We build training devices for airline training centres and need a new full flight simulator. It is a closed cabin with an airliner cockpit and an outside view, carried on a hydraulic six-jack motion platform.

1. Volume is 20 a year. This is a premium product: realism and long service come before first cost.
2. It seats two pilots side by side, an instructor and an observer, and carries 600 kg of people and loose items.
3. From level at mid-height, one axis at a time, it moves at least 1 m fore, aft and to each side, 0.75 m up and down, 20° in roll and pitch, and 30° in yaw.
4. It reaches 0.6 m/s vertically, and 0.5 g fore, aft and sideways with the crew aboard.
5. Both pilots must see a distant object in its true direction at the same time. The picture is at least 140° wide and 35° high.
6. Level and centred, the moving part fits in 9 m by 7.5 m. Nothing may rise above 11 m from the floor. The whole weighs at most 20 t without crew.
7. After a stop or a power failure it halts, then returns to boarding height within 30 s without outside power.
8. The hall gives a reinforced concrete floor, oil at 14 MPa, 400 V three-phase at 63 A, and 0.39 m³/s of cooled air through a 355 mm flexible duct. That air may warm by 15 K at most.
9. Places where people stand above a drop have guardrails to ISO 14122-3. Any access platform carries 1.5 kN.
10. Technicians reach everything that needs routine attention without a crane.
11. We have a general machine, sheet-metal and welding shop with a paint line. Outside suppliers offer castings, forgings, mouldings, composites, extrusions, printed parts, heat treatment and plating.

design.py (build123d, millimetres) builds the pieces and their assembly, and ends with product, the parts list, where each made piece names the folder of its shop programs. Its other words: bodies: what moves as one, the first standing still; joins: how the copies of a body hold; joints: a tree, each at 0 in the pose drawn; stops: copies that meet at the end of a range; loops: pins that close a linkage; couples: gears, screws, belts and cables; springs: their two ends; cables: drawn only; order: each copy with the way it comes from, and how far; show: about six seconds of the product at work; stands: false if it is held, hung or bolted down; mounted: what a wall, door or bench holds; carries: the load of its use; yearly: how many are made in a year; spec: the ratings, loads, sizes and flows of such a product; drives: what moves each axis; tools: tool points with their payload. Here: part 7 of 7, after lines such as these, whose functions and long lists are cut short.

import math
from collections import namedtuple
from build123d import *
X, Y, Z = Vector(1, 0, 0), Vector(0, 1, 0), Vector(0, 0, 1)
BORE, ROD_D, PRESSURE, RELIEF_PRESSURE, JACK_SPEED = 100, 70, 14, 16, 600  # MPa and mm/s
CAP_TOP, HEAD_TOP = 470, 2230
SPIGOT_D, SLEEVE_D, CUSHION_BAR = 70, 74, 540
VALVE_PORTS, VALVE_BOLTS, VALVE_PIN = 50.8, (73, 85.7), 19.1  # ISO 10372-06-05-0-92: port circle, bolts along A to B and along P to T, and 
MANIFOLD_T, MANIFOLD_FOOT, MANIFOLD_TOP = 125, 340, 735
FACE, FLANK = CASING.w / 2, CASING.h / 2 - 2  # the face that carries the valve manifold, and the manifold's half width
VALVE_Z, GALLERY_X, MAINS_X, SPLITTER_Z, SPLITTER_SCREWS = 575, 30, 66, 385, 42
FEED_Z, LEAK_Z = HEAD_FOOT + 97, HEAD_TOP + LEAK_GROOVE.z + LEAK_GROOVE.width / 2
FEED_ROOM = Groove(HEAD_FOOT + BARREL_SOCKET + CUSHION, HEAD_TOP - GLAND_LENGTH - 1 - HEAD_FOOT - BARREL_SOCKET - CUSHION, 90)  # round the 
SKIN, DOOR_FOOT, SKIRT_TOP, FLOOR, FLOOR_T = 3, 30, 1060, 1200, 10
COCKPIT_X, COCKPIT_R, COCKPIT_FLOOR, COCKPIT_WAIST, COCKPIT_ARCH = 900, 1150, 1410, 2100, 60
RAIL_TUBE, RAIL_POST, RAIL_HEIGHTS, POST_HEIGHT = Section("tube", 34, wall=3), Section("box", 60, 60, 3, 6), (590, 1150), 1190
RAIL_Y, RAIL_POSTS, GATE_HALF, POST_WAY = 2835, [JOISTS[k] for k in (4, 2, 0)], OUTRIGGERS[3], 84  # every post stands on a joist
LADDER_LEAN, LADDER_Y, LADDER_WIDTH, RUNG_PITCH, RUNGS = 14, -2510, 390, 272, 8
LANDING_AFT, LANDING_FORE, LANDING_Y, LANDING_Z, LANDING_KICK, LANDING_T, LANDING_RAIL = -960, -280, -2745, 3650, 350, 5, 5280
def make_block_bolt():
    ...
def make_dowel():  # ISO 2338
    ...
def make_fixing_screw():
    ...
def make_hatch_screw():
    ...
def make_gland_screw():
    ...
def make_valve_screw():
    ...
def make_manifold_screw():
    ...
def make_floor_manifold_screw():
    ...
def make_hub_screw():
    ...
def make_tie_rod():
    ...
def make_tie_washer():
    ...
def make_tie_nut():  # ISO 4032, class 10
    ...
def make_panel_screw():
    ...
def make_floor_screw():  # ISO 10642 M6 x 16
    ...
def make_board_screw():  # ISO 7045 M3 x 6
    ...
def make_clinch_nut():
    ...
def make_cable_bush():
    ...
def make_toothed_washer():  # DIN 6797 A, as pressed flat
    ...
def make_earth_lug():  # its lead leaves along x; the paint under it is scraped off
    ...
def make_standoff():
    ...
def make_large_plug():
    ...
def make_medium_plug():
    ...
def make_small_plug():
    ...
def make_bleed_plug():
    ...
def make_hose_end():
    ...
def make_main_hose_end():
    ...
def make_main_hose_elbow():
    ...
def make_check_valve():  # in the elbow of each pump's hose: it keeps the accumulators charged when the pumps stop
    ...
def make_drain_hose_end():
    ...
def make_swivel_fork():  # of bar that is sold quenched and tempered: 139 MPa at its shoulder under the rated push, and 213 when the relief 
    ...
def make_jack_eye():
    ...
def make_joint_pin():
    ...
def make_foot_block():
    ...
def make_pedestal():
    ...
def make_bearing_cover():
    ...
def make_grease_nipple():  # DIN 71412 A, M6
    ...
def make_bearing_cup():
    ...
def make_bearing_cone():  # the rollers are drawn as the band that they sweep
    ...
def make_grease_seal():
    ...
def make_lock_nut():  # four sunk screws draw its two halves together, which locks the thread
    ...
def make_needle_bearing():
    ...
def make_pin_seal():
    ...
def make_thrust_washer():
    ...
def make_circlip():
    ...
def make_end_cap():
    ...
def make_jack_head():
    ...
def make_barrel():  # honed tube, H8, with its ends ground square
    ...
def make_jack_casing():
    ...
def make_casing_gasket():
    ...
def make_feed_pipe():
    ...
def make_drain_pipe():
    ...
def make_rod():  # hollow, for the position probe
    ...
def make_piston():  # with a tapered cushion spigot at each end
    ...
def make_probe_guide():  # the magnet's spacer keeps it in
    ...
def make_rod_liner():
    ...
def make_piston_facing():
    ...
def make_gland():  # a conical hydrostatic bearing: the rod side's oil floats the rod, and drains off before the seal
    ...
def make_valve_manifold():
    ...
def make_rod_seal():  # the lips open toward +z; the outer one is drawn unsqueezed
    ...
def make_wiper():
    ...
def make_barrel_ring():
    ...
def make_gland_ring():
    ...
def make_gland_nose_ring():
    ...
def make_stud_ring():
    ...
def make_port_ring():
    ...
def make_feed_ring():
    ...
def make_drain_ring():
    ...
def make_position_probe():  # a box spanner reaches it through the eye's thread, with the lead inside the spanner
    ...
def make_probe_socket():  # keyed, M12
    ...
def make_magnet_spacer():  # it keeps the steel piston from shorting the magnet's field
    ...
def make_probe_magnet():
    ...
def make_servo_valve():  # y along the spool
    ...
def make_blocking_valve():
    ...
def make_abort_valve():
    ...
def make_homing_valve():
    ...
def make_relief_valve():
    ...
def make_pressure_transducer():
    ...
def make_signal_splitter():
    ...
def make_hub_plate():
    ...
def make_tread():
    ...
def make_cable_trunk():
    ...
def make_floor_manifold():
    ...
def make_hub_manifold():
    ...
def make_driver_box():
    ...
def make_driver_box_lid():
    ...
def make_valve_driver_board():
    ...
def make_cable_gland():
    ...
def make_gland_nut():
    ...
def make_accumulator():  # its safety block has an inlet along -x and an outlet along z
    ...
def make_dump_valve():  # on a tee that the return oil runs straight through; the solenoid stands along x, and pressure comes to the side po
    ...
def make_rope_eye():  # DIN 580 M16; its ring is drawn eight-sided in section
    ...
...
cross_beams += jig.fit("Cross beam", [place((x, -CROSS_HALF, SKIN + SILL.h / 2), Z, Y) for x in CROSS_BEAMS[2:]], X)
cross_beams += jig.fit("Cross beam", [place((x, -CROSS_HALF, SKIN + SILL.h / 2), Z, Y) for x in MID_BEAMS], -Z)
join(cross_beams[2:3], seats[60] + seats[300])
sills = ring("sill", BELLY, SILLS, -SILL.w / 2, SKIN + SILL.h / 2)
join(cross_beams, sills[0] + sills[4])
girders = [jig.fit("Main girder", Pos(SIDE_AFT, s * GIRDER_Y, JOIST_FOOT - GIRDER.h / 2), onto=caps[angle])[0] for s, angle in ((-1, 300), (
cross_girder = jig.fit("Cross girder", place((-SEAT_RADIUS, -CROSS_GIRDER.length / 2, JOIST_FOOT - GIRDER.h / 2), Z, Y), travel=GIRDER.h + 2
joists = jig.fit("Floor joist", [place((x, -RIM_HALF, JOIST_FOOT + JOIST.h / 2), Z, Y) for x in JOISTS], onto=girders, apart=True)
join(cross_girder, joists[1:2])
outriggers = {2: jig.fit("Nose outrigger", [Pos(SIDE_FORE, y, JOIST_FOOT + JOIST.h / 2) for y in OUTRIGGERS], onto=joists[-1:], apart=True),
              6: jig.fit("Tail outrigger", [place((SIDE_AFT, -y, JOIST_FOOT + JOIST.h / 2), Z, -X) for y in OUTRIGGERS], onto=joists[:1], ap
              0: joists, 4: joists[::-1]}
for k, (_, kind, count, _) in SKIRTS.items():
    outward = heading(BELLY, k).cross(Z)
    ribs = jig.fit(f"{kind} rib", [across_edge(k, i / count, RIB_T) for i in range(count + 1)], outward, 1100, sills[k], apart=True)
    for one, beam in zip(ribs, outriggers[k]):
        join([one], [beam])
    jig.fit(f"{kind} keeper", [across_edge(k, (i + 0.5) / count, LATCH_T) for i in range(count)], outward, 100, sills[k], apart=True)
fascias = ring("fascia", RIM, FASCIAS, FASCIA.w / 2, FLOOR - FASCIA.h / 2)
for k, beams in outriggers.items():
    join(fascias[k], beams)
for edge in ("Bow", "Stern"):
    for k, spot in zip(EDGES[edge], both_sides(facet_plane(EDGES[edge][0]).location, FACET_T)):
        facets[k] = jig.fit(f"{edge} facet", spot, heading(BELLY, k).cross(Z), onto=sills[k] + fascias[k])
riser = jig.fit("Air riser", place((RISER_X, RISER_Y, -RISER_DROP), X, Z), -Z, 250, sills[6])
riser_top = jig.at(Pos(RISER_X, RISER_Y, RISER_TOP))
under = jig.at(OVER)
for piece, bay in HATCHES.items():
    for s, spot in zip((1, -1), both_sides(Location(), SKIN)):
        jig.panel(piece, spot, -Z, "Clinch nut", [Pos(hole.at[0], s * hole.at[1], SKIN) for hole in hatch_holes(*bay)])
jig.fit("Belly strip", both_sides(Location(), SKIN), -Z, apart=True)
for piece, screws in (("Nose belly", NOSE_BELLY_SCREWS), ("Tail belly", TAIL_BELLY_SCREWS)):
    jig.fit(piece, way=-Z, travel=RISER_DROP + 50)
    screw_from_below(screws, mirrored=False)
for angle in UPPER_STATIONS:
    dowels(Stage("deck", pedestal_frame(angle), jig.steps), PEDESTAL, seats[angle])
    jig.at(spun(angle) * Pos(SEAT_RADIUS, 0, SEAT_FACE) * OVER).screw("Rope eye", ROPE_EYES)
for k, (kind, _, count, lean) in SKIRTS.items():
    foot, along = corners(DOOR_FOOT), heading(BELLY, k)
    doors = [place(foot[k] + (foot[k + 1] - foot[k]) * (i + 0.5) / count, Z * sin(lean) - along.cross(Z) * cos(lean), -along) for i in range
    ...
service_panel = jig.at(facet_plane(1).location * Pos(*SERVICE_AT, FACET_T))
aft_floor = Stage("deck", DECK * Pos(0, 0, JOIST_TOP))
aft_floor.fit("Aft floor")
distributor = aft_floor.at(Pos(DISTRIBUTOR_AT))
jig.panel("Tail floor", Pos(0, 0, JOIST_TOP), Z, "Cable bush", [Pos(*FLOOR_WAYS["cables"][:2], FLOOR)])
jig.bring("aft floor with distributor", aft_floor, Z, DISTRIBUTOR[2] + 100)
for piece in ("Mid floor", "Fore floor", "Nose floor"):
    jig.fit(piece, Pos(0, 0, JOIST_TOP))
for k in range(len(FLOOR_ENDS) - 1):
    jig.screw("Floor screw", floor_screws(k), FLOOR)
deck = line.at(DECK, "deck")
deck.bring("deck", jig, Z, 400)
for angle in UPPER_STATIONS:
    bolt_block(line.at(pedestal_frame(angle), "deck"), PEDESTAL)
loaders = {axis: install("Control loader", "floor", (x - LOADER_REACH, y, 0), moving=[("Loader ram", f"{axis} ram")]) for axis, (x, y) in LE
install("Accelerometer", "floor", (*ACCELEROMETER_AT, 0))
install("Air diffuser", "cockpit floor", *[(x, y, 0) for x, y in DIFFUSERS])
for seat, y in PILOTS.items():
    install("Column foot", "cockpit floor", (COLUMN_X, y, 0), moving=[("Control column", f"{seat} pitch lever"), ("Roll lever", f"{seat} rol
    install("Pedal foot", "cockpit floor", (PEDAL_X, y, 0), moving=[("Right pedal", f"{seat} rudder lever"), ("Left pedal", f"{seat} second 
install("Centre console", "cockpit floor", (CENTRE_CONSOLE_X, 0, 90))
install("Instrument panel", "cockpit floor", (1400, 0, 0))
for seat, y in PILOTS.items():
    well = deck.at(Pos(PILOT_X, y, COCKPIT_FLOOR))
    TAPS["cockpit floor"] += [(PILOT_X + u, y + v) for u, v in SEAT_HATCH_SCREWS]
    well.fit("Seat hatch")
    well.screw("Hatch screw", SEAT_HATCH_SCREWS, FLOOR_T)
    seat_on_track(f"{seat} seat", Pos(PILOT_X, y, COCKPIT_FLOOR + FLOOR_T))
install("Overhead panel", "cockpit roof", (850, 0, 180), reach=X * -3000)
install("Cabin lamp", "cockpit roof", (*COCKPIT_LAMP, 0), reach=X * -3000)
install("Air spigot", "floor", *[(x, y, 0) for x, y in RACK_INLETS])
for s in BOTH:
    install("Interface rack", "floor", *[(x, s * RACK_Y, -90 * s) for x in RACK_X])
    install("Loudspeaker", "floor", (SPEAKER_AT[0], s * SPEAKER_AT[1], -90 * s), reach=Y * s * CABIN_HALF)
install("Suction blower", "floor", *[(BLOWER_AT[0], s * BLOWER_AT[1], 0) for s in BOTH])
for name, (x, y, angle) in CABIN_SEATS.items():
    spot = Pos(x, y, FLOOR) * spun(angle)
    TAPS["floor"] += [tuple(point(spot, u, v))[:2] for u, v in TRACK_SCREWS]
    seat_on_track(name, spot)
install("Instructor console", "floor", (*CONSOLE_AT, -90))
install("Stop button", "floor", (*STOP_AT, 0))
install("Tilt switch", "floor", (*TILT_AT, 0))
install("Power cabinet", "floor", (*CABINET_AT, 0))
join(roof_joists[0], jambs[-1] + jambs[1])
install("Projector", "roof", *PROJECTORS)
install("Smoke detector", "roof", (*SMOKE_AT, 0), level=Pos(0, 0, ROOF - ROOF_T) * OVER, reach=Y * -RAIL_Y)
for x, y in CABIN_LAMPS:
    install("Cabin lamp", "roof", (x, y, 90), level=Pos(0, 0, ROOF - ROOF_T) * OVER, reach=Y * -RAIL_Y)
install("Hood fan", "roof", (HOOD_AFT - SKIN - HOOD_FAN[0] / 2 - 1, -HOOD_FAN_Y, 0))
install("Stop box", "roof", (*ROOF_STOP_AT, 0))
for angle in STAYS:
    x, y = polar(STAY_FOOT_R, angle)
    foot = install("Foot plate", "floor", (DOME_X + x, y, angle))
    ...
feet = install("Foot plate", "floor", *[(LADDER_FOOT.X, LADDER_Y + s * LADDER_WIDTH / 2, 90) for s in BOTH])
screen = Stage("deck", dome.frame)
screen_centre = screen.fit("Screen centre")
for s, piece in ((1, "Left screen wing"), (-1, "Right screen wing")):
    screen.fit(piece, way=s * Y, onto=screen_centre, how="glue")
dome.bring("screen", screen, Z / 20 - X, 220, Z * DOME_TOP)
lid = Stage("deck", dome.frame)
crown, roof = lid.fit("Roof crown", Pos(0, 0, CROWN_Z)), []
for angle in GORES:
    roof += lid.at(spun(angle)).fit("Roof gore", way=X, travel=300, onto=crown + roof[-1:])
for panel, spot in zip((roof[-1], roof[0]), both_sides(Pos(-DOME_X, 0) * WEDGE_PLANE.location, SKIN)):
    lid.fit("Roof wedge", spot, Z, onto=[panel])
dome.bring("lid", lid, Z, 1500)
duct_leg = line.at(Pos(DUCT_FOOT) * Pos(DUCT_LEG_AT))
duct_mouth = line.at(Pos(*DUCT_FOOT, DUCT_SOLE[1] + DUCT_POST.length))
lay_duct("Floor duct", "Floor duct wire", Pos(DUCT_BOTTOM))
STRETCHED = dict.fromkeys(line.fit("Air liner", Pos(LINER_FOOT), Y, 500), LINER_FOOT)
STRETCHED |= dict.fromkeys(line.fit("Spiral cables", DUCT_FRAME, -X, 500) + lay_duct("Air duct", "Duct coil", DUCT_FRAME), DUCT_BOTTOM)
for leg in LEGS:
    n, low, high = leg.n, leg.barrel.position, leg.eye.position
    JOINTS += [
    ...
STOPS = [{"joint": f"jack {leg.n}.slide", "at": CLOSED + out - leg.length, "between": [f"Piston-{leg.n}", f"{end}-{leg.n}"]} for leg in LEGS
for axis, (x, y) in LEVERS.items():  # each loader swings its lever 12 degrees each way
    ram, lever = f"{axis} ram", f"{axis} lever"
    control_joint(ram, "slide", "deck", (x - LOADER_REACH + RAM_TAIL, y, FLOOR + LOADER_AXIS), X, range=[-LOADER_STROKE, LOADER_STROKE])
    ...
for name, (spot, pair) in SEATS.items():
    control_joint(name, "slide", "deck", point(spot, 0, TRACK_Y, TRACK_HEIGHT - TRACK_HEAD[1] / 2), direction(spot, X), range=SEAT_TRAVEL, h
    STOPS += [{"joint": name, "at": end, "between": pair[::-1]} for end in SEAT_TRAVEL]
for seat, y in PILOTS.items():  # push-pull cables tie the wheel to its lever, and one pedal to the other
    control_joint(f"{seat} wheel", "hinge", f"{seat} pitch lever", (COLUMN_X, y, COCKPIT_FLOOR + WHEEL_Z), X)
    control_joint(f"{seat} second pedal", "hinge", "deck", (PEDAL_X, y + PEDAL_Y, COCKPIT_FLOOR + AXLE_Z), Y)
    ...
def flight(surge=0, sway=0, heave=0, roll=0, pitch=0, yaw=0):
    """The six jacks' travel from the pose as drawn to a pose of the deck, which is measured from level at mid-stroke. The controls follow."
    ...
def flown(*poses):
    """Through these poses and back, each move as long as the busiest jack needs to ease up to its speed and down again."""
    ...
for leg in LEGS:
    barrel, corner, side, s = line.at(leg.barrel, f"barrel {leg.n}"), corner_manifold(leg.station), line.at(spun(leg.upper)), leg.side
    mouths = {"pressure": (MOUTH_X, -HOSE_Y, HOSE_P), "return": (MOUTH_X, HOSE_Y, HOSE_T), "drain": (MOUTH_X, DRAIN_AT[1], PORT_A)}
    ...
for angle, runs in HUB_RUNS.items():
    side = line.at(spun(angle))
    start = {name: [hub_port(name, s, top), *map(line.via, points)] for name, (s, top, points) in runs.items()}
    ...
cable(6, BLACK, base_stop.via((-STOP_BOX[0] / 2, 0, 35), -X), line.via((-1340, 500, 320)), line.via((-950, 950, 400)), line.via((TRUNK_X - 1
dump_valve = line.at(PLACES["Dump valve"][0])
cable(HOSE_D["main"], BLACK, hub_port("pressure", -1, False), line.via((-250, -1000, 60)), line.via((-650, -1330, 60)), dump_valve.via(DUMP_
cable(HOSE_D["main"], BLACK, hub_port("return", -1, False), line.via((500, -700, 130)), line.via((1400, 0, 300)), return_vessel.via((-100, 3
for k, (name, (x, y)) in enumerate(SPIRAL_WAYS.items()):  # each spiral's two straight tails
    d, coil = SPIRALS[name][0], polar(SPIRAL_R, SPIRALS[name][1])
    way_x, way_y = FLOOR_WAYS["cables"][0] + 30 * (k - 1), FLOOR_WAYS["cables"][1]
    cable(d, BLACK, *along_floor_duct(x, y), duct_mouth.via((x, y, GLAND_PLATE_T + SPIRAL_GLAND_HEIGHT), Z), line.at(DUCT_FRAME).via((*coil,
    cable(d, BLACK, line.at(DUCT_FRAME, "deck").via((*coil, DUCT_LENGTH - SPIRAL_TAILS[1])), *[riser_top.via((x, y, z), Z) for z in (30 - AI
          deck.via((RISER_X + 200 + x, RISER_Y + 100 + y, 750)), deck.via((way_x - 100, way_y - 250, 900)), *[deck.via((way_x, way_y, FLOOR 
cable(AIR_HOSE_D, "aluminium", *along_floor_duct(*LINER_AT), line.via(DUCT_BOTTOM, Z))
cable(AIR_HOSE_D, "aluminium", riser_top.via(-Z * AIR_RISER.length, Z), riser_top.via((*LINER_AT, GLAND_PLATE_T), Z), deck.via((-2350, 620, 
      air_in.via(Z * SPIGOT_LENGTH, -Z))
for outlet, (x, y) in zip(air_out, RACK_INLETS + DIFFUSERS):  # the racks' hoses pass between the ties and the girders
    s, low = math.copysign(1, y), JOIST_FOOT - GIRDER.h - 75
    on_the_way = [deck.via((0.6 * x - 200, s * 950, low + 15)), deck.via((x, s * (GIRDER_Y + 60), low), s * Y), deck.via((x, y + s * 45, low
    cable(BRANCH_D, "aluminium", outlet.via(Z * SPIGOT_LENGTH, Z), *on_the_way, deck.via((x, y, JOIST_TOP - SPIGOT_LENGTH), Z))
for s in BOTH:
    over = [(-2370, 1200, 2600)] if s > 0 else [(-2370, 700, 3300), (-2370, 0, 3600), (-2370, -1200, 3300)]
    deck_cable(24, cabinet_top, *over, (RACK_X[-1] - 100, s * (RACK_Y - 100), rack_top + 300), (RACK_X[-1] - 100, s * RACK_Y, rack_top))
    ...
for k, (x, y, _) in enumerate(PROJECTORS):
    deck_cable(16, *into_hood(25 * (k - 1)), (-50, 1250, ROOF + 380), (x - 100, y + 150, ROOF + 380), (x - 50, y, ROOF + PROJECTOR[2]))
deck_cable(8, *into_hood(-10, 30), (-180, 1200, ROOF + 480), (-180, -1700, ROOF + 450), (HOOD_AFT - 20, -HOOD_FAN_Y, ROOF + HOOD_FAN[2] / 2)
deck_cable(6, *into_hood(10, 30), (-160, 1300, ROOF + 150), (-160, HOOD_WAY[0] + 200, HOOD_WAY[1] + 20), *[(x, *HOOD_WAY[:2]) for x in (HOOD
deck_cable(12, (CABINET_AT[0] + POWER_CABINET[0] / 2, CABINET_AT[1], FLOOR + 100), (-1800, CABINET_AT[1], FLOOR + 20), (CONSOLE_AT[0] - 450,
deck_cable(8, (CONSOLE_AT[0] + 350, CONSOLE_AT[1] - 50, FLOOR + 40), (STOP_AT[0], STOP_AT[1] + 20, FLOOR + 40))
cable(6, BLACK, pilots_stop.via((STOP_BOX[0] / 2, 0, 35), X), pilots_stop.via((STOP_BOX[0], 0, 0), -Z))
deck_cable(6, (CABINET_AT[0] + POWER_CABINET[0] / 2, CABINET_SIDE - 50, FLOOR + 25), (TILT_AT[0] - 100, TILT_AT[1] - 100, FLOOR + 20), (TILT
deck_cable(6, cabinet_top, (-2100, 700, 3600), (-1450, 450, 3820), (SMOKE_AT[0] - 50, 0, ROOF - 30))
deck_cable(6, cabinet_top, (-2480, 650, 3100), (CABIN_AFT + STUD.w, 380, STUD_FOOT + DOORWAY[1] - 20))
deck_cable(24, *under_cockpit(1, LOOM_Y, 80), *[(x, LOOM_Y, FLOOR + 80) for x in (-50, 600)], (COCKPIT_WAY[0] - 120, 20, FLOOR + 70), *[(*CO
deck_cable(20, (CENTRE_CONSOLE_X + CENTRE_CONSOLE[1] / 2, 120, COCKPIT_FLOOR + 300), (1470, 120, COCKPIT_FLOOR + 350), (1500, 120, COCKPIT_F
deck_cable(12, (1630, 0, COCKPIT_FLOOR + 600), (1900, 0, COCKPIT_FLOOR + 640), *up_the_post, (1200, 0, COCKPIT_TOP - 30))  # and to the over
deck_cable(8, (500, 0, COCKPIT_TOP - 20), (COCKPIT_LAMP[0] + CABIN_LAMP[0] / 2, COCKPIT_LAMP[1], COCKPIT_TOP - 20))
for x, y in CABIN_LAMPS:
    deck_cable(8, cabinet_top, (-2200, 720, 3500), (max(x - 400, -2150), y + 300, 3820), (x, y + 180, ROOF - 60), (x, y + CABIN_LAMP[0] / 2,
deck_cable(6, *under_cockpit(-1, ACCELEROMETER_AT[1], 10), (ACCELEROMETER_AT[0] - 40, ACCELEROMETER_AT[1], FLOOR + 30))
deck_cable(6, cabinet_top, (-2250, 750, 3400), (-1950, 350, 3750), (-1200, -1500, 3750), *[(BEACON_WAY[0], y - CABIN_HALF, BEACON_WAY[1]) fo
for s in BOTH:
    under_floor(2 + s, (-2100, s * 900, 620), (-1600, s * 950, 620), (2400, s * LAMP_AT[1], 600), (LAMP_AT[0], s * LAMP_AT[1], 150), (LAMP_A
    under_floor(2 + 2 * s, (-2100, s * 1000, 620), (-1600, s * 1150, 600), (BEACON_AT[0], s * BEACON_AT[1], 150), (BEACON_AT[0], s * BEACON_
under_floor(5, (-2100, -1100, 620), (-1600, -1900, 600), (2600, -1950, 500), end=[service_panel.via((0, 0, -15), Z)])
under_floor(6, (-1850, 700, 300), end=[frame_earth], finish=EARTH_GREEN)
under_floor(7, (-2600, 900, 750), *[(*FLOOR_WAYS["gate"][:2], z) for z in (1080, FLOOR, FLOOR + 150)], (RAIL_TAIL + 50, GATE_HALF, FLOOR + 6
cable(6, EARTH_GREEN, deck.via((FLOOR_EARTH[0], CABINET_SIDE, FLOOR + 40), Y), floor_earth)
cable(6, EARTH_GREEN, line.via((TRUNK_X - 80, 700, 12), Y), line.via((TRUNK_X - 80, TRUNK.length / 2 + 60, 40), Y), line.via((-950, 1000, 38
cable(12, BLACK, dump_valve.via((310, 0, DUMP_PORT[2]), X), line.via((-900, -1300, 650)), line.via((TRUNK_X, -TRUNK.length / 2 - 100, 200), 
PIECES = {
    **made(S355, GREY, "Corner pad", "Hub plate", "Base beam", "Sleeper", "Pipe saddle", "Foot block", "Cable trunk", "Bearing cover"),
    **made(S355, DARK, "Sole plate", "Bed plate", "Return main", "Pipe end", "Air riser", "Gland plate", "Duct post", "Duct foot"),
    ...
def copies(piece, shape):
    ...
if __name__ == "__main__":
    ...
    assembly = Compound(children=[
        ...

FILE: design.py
        *copies("Hose end", make_hose_end()),  # Hose end
        *copies("Tread", make_tread()),  # Tread
        *copies("Accumulator clamp", make_accumulator_clamp()),  # Accumulator clamp
        *copies("Fixing screw", make_fixing_screw()),  # Fixing screw
        *copies("Accumulator", make_accumulator()),  # Accumulator
        *copies("Driver box", make_driver_box()),  # Driver box
        *copies("Standoff", make_standoff()),  # Standoff
        *copies("Clinch nut", make_clinch_nut()),  # Clinch nut
        *copies("Valve driver board", make_valve_driver_board()),  # Valve driver board
        *copies("Board screw", make_board_screw()),  # Board screw
        *copies("Cable gland", make_cable_gland()),  # Cable gland
        *copies("Gland nut", make_gland_nut()),  # Gland nut
        *copies("Driver box lid", make_driver_box_lid()),  # Driver box lid
        *copies("Panel screw", make_panel_screw()),  # Panel screw
        *copies("Dump valve", make_dump_valve()),  # Dump valve
        *copies("Return accumulator", make_return_accumulator()),  # Return accumulator
        *copies("Cable trunk", make_cable_trunk()),  # Cable trunk
        *copies("Hub plate", make_hub_plate()),  # Hub plate
        *copies("Earth lug", make_earth_lug()),  # Earth lug
        *copies("Toothed washer", make_toothed_washer()),  # Toothed washer
        *copies("Floor manifold", make_floor_manifold()),  # Floor manifold
        *copies("Floor manifold screw", make_floor_manifold_screw()),  # Floor manifold screw
        *copies("Hub manifold", make_hub_manifold()),  # Hub manifold
        *copies("Hub screw", make_hub_screw()),  # Hub screw
        *copies("Main hose end", make_main_hose_end()),  # Main hose end
        *copies("Main hose elbow", make_main_hose_elbow()),  # Main hose elbow
        *copies("Check valve", make_check_valve()),  # Check valve
        *copies("Drain hose end", make_drain_hose_end()),  # Drain hose end
        *copies("Large plug", make_large_plug()),  # Large plug
        *copies("Dowel", make_dowel()),  # Dowel
        *copies("Foot block", make_foot_block()),  # Foot block
        *copies("Block bolt", make_block_bolt()),  # Block bolt
        *copies("Bearing cup", make_bearing_cup()),  # Bearing cup
        *copies("Bearing cone", make_bearing_cone()),  # Bearing cone
        *copies("Grease seal", make_grease_seal()),  # Grease seal
        *copies("Swivel fork", make_swivel_fork()),  # Swivel fork
        *copies("Lock nut", make_lock_nut()),  # Lock nut
        *copies("Bearing cover", make_bearing_cover()),  # Bearing cover
        *copies("Grease nipple", make_grease_nipple()),  # Grease nipple
        *copies("End cap", make_end_cap()),  # End cap
        *copies("Barrel", make_barrel()),  # Barrel
        *copies("Feed pipe", make_feed_pipe()),  # Feed pipe

        *copies("Drain pipe", make_drain_pipe()),  # Drain pipe
        *copies("Position probe", make_position_probe()),  # Position probe
        *copies("Probe socket", make_probe_socket()),  # Probe socket
        *copies("Jack eye", make_jack_eye()),  # Jack eye
        *copies("Needle bearing", make_needle_bearing()),  # Needle bearing
        *copies("Pin seal", make_pin_seal()),  # Pin seal
        *copies("Piston", make_piston()),  # Piston
        *copies("Piston facing", make_piston_facing()),  # Piston facing
        *copies("Stud ring", make_stud_ring()),  # Stud ring
        *copies("Magnet spacer", make_magnet_spacer()),  # Magnet spacer
        *copies("Probe magnet", make_probe_magnet()),  # Probe magnet
        *copies("Rod", make_rod()),  # Rod
        *copies("Casing gasket", make_casing_gasket()),  # Casing gasket
        *copies("Jack casing", make_jack_casing()),  # Jack casing
        *copies("Barrel ring", make_barrel_ring()),  # Barrel ring
        *copies("Feed ring", make_feed_ring()),  # Feed ring
        *copies("Drain ring", make_drain_ring()),  # Drain ring
        *copies("Jack head", make_jack_head()),  # Jack head
        *copies("Tie rod", make_tie_rod()),  # Tie rod
        *copies("Tie washer", make_tie_washer()),  # Tie washer
        *copies("Tie nut", make_tie_nut()),  # Tie nut
        *copies("Probe guide", make_probe_guide()),  # Probe guide
        *copies("Rod liner", make_rod_liner()),  # Rod liner
        *copies("Gland", make_gland()),  # Gland
        *copies("Rod seal", make_rod_seal()),  # Rod seal
        *copies("Wiper", make_wiper()),  # Wiper
        *copies("Gland ring", make_gland_ring()),  # Gland ring
        *copies("Gland nose ring", make_gland_nose_ring()),  # Gland nose ring
        *copies("Gland screw", make_gland_screw()),  # Gland screw
        *copies("Medium plug", make_medium_plug()),  # Medium plug
        *copies("Small plug", make_small_plug()),  # Small plug
        *copies("Bleed plug", make_bleed_plug()),  # Bleed plug
        *copies("Rope eye", make_rope_eye()),  # Rope eye
        *copies("Port ring", make_port_ring()),  # Port ring
        *copies("Valve manifold", make_valve_manifold()),  # Valve manifold
        *copies("Manifold screw", make_manifold_screw()),  # Manifold screw
        *copies("Servo valve", make_servo_valve()),  # Servo valve
        *copies("Valve screw", make_valve_screw()),  # Valve screw
        *copies("Signal splitter", make_signal_splitter()),  # Signal splitter
        *copies("Abort valve", make_abort_valve()),  # Abort valve
        *copies("Blocking valve", make_blocking_valve()),  # Blocking valve
        *copies("Homing valve", make_homing_valve()),  # Homing valve
        *copies("Relief valve", make_relief_valve()),  # Relief valve
        *copies("Pressure transducer", make_pressure_transducer()),  # Pressure transducer
        *copies("Thrust washer", make_thrust_washer()),  # Thrust washer
        *copies("Joint pin", make_joint_pin()),  # Joint pin
        *copies("Circlip", make_circlip()),  # Circlip
        *copies("Pedestal", make_pedestal()),  # Pedestal
        *copies("Seat plate", make_seat_plate()),  # Seat plate
        *copies("King post", make_king_post()),  # King post
        *copies("Tie beam", make_tie_beam()),  # Tie beam
        *copies("King cap", make_king_cap()),  # King cap
        *copies("Cross beam", make_cross_beam()),  # Cross beam
        *copies("Side sill", make_side_sill()),  # Side sill
        *copies("Bow sill", make_bow_sill()),  # Bow sill
        *copies("Nose sill", make_nose_sill()),  # Nose sill
        *copies("Stern sill", make_stern_sill()),  # Stern sill
        *copies("Tail sill", make_tail_sill()),  # Tail sill
        *copies("Main girder", make_main_girder()),  # Main girder
        *copies("Cross girder", make_cross_girder()),  # Cross girder
        *copies("Floor joist", make_floor_joist()),  # Floor joist
        *copies("Nose outrigger", make_nose_outrigger()),  # Nose outrigger
        *copies("Tail outrigger", make_tail_outrigger()),  # Tail outrigger
        *copies("Side rib", make_side_rib()),  # Side rib
        *copies("Side keeper", make_side_keeper()),  # Side keeper
        *copies("Nose rib", make_nose_rib()),  # Nose rib
        *copies("Nose keeper", make_nose_keeper()),  # Nose keeper
        *copies("Side fascia", make_side_fascia()),  # Side fascia
        *copies("Bow fascia", make_bow_fascia()),  # Bow fascia
        *copies("Nose fascia", make_nose_fascia()),  # Nose fascia
        *copies("Stern fascia", make_stern_fascia()),  # Stern fascia
        *copies("Tail fascia", make_tail_fascia()),  # Tail fascia
        *copies("Bow facet", make_bow_facet()),  # Bow facet
        *copies("Stern facet", make_stern_facet()),  # Stern facet
        *copies("Air riser", make_air_riser()),  # Air riser
        *copies("Aft hatch", make_aft_hatch()),  # Aft hatch
        *copies("Mid hatch", make_mid_hatch()),  # Mid hatch
        *copies("Fore hatch", make_fore_hatch()),  # Fore hatch
        *copies("Side hatch", make_side_hatch()),  # Side hatch
        *copies("Belly strip", make_belly_strip()),  # Belly strip
        *copies("Nose belly", make_nose_belly()),  # Nose belly
        *copies("Tail belly", make_tail_belly()),  # Tail belly
        *copies("Belly lamp", make_belly_lamp()),  # Belly lamp
        *copies("Warning beacon", make_warning_beacon()),  # Warning beacon
        *copies("Belly vent", make_belly_vent()),  # Belly vent
        *copies("Side door", make_side_door()),  # Side door
        *copies("Door fastener", make_door_fastener()),  # Door fastener
        *copies("Latch plate", make_latch_plate()),  # Latch plate
        *copies("Nose door", make_nose_door()),  # Nose door
        *copies("Tail door", make_tail_door()),  # Tail door
        *copies("Service panel", make_service_panel()),  # Service panel
        *copies("Tail floor", make_tail_floor()),  # Tail floor
        *copies("Cable bush", make_cable_bush()),  # Cable bush
        *copies("Floor screw", make_floor_screw()),  # Floor screw
        *copies("Aft floor", make_aft_floor()),  # Aft floor
        *copies("Mid floor", make_mid_floor()),  # Mid floor
        *copies("Fore floor", make_fore_floor()),  # Fore floor
        *copies("Nose floor", make_nose_floor()),  # Nose floor
        *copies("Control loader", make_control_loader()),  # Control loader
        *copies("Accelerometer", make_accelerometer()),  # Accelerometer
        *copies("Cockpit bearer", make_cockpit_bearer()),  # Cockpit bearer
        *copies("Cockpit floor", make_cockpit_floor()),  # Cockpit floor
        *copies("Control column", make_control_column()),  # Control column
        *copies("Column foot", make_column_foot()),  # Column foot
        *copies("Roll lever", make_roll_lever()),  # Roll lever
        *copies("Control wheel", make_control_wheel()),  # Control wheel
        *copies("Pedal foot", make_pedal_foot()),  # Pedal foot
        *copies("Right pedal", make_right_pedal()),  # Right pedal
        *copies("Left pedal", make_left_pedal()),  # Left pedal
        *copies("Loader ram", make_loader_ram()),  # Loader ram
        *copies("Air diffuser", make_air_diffuser()),  # Air diffuser
        *copies("Air spigot", make_air_spigot()),  # Air spigot
        *copies("Air distributor", make_air_distributor()),  # Air distributor
        *copies("Seat hatch", make_seat_hatch()),  # Seat hatch
        *copies("Hatch screw", make_hatch_screw()),  # Hatch screw
        *copies("Centre console", make_centre_console()),  # Centre console
        *copies("Instrument panel", make_instrument_panel()),  # Instrument panel
        *copies("Crew seat", make_crew_seat()),  # Crew seat
        *copies("Seat track", make_seat_track()),  # Seat track
        *copies("Cabin lamp", make_cabin_lamp()),  # Cabin lamp
        *copies("Cockpit hoop", make_cockpit_hoop()),  # Cockpit hoop
        *copies("Cockpit side", make_cockpit_side()),  # Cockpit side
        *copies("Cockpit gore", make_cockpit_gore()),  # Cockpit gore
        *copies("Cockpit roof", make_cockpit_roof()),  # Cockpit roof
        *copies("Screen post", make_screen_post()),  # Screen post
        *copies("Screen deck", make_screen_deck()),  # Screen deck
        *copies("Overhead panel", make_overhead_panel()),  # Overhead panel
        *copies("Interface rack", make_interface_rack()),  # Interface rack
        *copies("Loudspeaker", make_loudspeaker()),  # Loudspeaker
        *copies("Instructor console", make_instructor_console()),  # Instructor console
        *copies("Stop button", make_stop_button()),  # Stop button
        *copies("Stop box", make_stop_box()),  # Stop box
        *copies("Tilt switch", make_tilt_switch()),  # Tilt switch
        *copies("Power cabinet", make_power_cabinet()),  # Power cabinet
        *copies("Side sole", make_side_sole()),  # Side sole
        *copies("Rear sole", make_rear_sole()),  # Rear sole
        *copies("Cabin stud", make_cabin_stud()),  # Cabin stud
        *copies("Hood stud", make_hood_stud()),  # Hood stud
        *copies("Lintel", make_lintel()),  # Lintel
        *copies("Roof joist", make_roof_joist()),  # Roof joist
        *copies("Hood joist", make_hood_joist()),  # Hood joist
        *copies("Screen hanger", make_screen_hanger()),  # Screen hanger
        *copies("Fore purlin", make_fore_purlin()),  # Fore purlin
        *copies("Aft purlin", make_aft_purlin()),  # Aft purlin
        *copies("Aft roof", make_aft_roof()),  # Aft roof
        *copies("Fore roof", make_fore_roof()),  # Fore roof
        *copies("Top joist", make_top_joist()),  # Top joist
        *copies("Projector", make_projector()),  # Projector
        *copies("Smoke detector", make_smoke_detector()),  # Smoke detector
        *copies("Bulkhead", make_bulkhead()),  # Bulkhead
        *copies("Bulkhead hatch", make_bulkhead_hatch()),  # Bulkhead hatch
        *copies("Light trap", make_light_trap()),  # Light trap
        *copies("Small light trap", make_small_light_trap()),  # Small light trap
        *copies("Louvre blank", make_louvre_blank()),  # Louvre blank
        *copies("Hood back", make_hood_back()),  # Hood back
        *copies("Hood side", make_hood_side()),  # Hood side
        *copies("Hood front", make_hood_front()),  # Hood front
        *copies("Hood top", make_hood_top()),  # Hood top
        *copies("Hood hatch", make_hood_hatch()),  # Hood hatch
        *copies("Hood fan", make_hood_fan()),  # Hood fan
        *copies("Rear wall", make_rear_wall()),  # Rear wall
        *copies("Cabin door", make_cabin_door()),  # Cabin door
        *copies("Aft wall", make_aft_wall()),  # Aft wall
        *copies("Fore wall", make_fore_wall()),  # Fore wall
        *copies("Louvre", make_louvre()),  # Louvre
        *copies("Small louvre", make_small_louvre()),  # Small louvre
        *copies("Plinth foot", make_plinth_foot()),  # Plinth foot
        *copies("Plinth", make_plinth()),  # Plinth
        *copies("Lower mirror ring", make_lower_mirror_ring()),  # Lower mirror ring
        *copies("Bowl gore", make_bowl_gore()),  # Bowl gore
        *copies("Upper mirror ring", make_upper_mirror_ring()),  # Upper mirror ring
        *copies("Foot plate", make_foot_plate()),  # Foot plate
        *copies("Stay", make_stay()),  # Stay
        *copies("Stay knuckle", make_stay_knuckle()),  # Stay knuckle
        *copies("Mirror rib", make_mirror_rib()),  # Mirror rib
        *copies("Mirror film", make_mirror_film()),  # Mirror film
        *copies("Lower film clamp", make_lower_film_clamp()),  # Lower film clamp
        *copies("Upper film clamp", make_upper_film_clamp()),  # Upper film clamp
        *copies("Suction blower", make_suction_blower()),  # Suction blower
        *copies("Screen cleat", make_screen_cleat()),  # Screen cleat
        *copies("Screen stile", make_screen_stile()),  # Screen stile
        *copies("Screen washer", make_screen_washer()),  # Screen washer
        *copies("Screen centre", make_screen_centre()),  # Screen centre
        *copies("Left screen wing", make_left_screen_wing()),  # Left screen wing
        *copies("Right screen wing", make_right_screen_wing()),  # Right screen wing
        *copies("Roof gore", make_roof_gore()),  # Roof gore
        *copies("Roof crown", make_roof_crown()),  # Roof crown
        *copies("Roof cleat", make_roof_cleat()),  # Roof cleat
        *copies("Crown ledge", make_crown_ledge()),  # Crown ledge
        *copies("Lid washer", make_lid_washer()),  # Lid washer
        *copies("Film rail", make_film_rail()),  # Film rail
        *copies("Bowl tie", make_bowl_tie()),  # Bowl tie
        *copies("Upper brace", make_upper_brace()),  # Upper brace
        *copies("Lower brace", make_lower_brace()),  # Lower brace
        *copies("Bowl end", make_bowl_end()),  # Bowl end
        *copies("Cheek", make_cheek()),  # Cheek
        *copies("Roof wedge", make_roof_wedge()),  # Roof wedge
        *copies("Nose cover", make_nose_cover()),  # Nose cover
        *copies("Landing", make_landing()),  # Landing
        *copies("Ladder stile", make_ladder_stile()),  # Ladder stile
        *copies("Rung", make_rung()),  # Rung
        *copies("Handrail arm", make_handrail_arm()),  # Handrail arm
        *copies("Handrail", make_handrail()),  # Handrail
        *copies("Landing upright", make_landing_upright()),  # Landing upright
        *copies("Landing bar", make_landing_bar()),  # Landing bar
        *copies("Landing cleat", make_landing_cleat()),  # Landing cleat
        *copies("Landing tie", make_landing_tie()),  # Landing tie
        *copies("Grommet", make_grommet()),  # Grommet
        *copies("Rail plug", make_rail_plug()),  # Rail plug
        *copies("Guard post", make_guard_post()),  # Guard post
        *copies("Side rail", make_side_rail()),  # Side rail
        *copies("End rail", make_end_rail()),  # End rail
        *copies("Aft rail", make_aft_rail()),  # Aft rail
        *copies("Stern rail", make_stern_rail()),  # Stern rail
        *copies("Tail rail", make_tail_rail()),  # Tail rail
        *copies("Post plug", make_post_plug()),  # Post plug
        *copies("Roof post", make_roof_post()),  # Roof post
        *copies("Roof rail", make_roof_rail()),  # Roof rail
        *copies("Entry rail", make_entry_rail()),  # Entry rail
        *copies("Cross rail", make_cross_rail()),  # Cross rail
        *copies("Entry toe plate", make_entry_toe_plate()),  # Entry toe plate
        *copies("Roof toe plate", make_roof_toe_plate()),  # Roof toe plate
        *copies("Cross toe plate", make_cross_toe_plate()),  # Cross toe plate
        *copies("Boarding gate", make_boarding_gate()),  # Boarding gate
        *copies("Duct cuff", make_duct_cuff()),  # Duct cuff
        *copies("Floor duct", make_floor_duct()),  # Floor duct
        *copies("Floor duct wire", make_floor_duct_wire()),  # Floor duct wire
        *copies("Duct foot", make_duct_foot()),  # Duct foot
        *copies("Duct post", make_duct_post()),  # Duct post
        *copies("Gland plate", make_gland_plate()),  # Gland plate
        *copies("Spiral gland", make_spiral_gland()),  # Spiral gland
        *copies("Air liner", make_air_liner()),  # Air liner
        *copies("Spiral cables", make_spiral_cables()),  # Spiral cables
        *copies("Air duct", make_air_duct()),  # Air duct
        *copies("Duct coil", make_duct_coil()),  # Duct coil
    ])

product = {
    "name": "Full flight simulator on a hydraulic Stewart platform",
    "yearly": 20,
    "pieces": PIECES,
    "bodies": BODIES,
    "joins": JOINS,
    "joints": JOINTS,
    "loops": LOOPS,
    "couples": COUPLES,
    "stops": STOPS,
    "drives": DRIVES,
    "tools": [{"on": "Cockpit floor-1", "at": point(DECK, 0, 0, COCKPIT_FLOOR), "payload_kg": 600}],  # crew and loose items; all else that moves is drawn
    "springs": [{"copy": copy, "from": ["base", foot], "to": ["deck", DUCT_TOP]} for copy, foot in STRETCHED.items()],  # concertinas and spiral cables stretch, but carry no load

    # Supplies. The pump unit, the motion cabinet and the computers stand in rooms of their own.
    #   Oil, 14 MPa: pump unit > check valves > hub manifold > an accumulator a corner > corner manifold > blocking valve > servo valve; back by a second blocking valve and the return mains,
    #     and by the drain hoses from the glands.
    #   24 V, 0.4 A a board, fused at 1 A: motion cabinet > plugs in the cable trunk > three valve driver boards, two jacks each. One loom a jack reaches its splitter, and M12 leads go on to
    #     the servo valve (7.5 mA for 10 V of differential command, none for 0 V), the blocking, abort and homing valves (0.6 A each), the position probe and two pressure transducers.
    #   Stop loop, two channels, watched for cross faults by the motion cabinet's safety relay: its watchdog, the bridge's contact and the base's stop button > data cable > power cabinet >
    #     the stop buttons of pilots, instructor and roof, the switches of door and gate, the smoke detector and the tilt switch. The relay's two outputs reach each board in a cable of their own:
    #     one holds the command relays and MOSFET gates, the other feeds the solenoids (4.7 A, fused at 6.3 A). It also stops the pumps, and drops the power cabinet's contactor for the control loaders' supplies.
    #   When it opens, or the power fails, the boards ramp the servo valves shut, at 0.5 g. The blocking valves' springs close them in 0.5 s, which also halts a jack whose spool has stuck, in 160 mm.
    #     Past the servo valves, the homing valves put the accumulators on the rod sides, and the abort valves meter the full bores out, at 120 mm/s for the rear jacks and 80 for the others,
    #     so that the nose rises. The deck is home from any pose in 20 s, on 37 of the 43 l that the accumulators give; only then is the dump valve opened.
    #     The tilt switch opens at 28 degrees, just beyond the working range. The pistons' stops end the pitch at 37, with the nose still clear of the hoses.
    #   400 V three-phase, 63 A: spiral mains cable in the duct > power cabinet > 230 V to the racks (21 A), projectors (12 A), instructor's console (2 A) and three cabin lamps (0.2 A).
    #     The cockpit's lamp is fed by the loom, through the overhead panel. When the power fails, all three light from their own batteries.
    #   Earth: the mains cable's earth core, and the bond beside it > power cabinet > a lead each to the deck's frame and its floor, and the earth core of each 230 V lead. The base has its own from the trunk.
    #   From the racks: 48 V, 8 A to each control loader; the cockpit's loom; loudspeakers, suction blowers, hood fan and accelerometer.
    #   From the power cabinet's 24 V, 20 A: two belly lamps (1.7 A), three beacons (0.8 A) and the interphone. From the motion cabinet, by the trunk: the dump valve (1.3 A).
    "cables": CABLES,
    "order": line.steps,
    "show": flown(
        flight(surge=250, heave=400, pitch=8),
        flight(sway=200, heave=200, roll=-13, yaw=5),
        flight(surge=-250, pitch=-11),
        flight(sway=-200, heave=-200, roll=13, yaw=-5),
        flight(heave=-500, pitch=4),
    ),
    "carries": [{"on": [f"Crew seat-{k}" for k in range(1, 5)], "newtons": 6000}],
    "stands": False,
    # Sole and bed plates are grouted, and eight anchor rods tie each pad to the foundation; hub plate and duct foot take the building's own. Trunk and floor duct are only strapped down
    "mounted": [f"{piece}-{k + 1}" for piece in ("Sole plate", "Bed plate", "Hub plate", "Duct foot", "Cable trunk", "Floor duct wire") for k in range(len(PLACES[piece]))],
    "spec": {
        "grams": 17_000_000,
        "loads": [  # the cushion's worst pressure; guardrail and landing to ISO 14122
            {"in": "Barrel-1", "bar": CUSHION_BAR},
            {"on": "Guard post-2", "newtons": 480, "way": direction(DECK, -Y), "at": point(DECK, RAIL_POSTS[1], -RAIL_Y, FLOOR + RAIL_HEIGHTS[1])},
            {"on": "Landing-1", "newtons": 1500, "way": -Z, "at": point(DECK, (LANDING_AFT + LANDING_FORE) / 2, LADDER_Y, LANDING_Z + LANDING_T)},
        ],
        "flows": [{"of": "mineral oil", "bar": bar, "in": point(LEGS[0].barrel, *start), "out": point(LEGS[0].barrel, *end), "bore": bore} for bar, start, end, bore in (
            (10 * PRESSURE, (FACE + MANIFOLD_T - 5, -VALVE_PORTS / 2, VALVE_Z), (BORE / 4, 0, CAP_TOP), 14),  # servo valve to the full bore
            (10 * PRESSURE, (FACE + MANIFOLD_T - 5, VALVE_PORTS / 2, VALVE_Z), (-(FEED_ROOM.d + ROD_D) / 4, 0, FEED_Z), 5),  # servo valve to the ring round the rod
        )],
    },
}
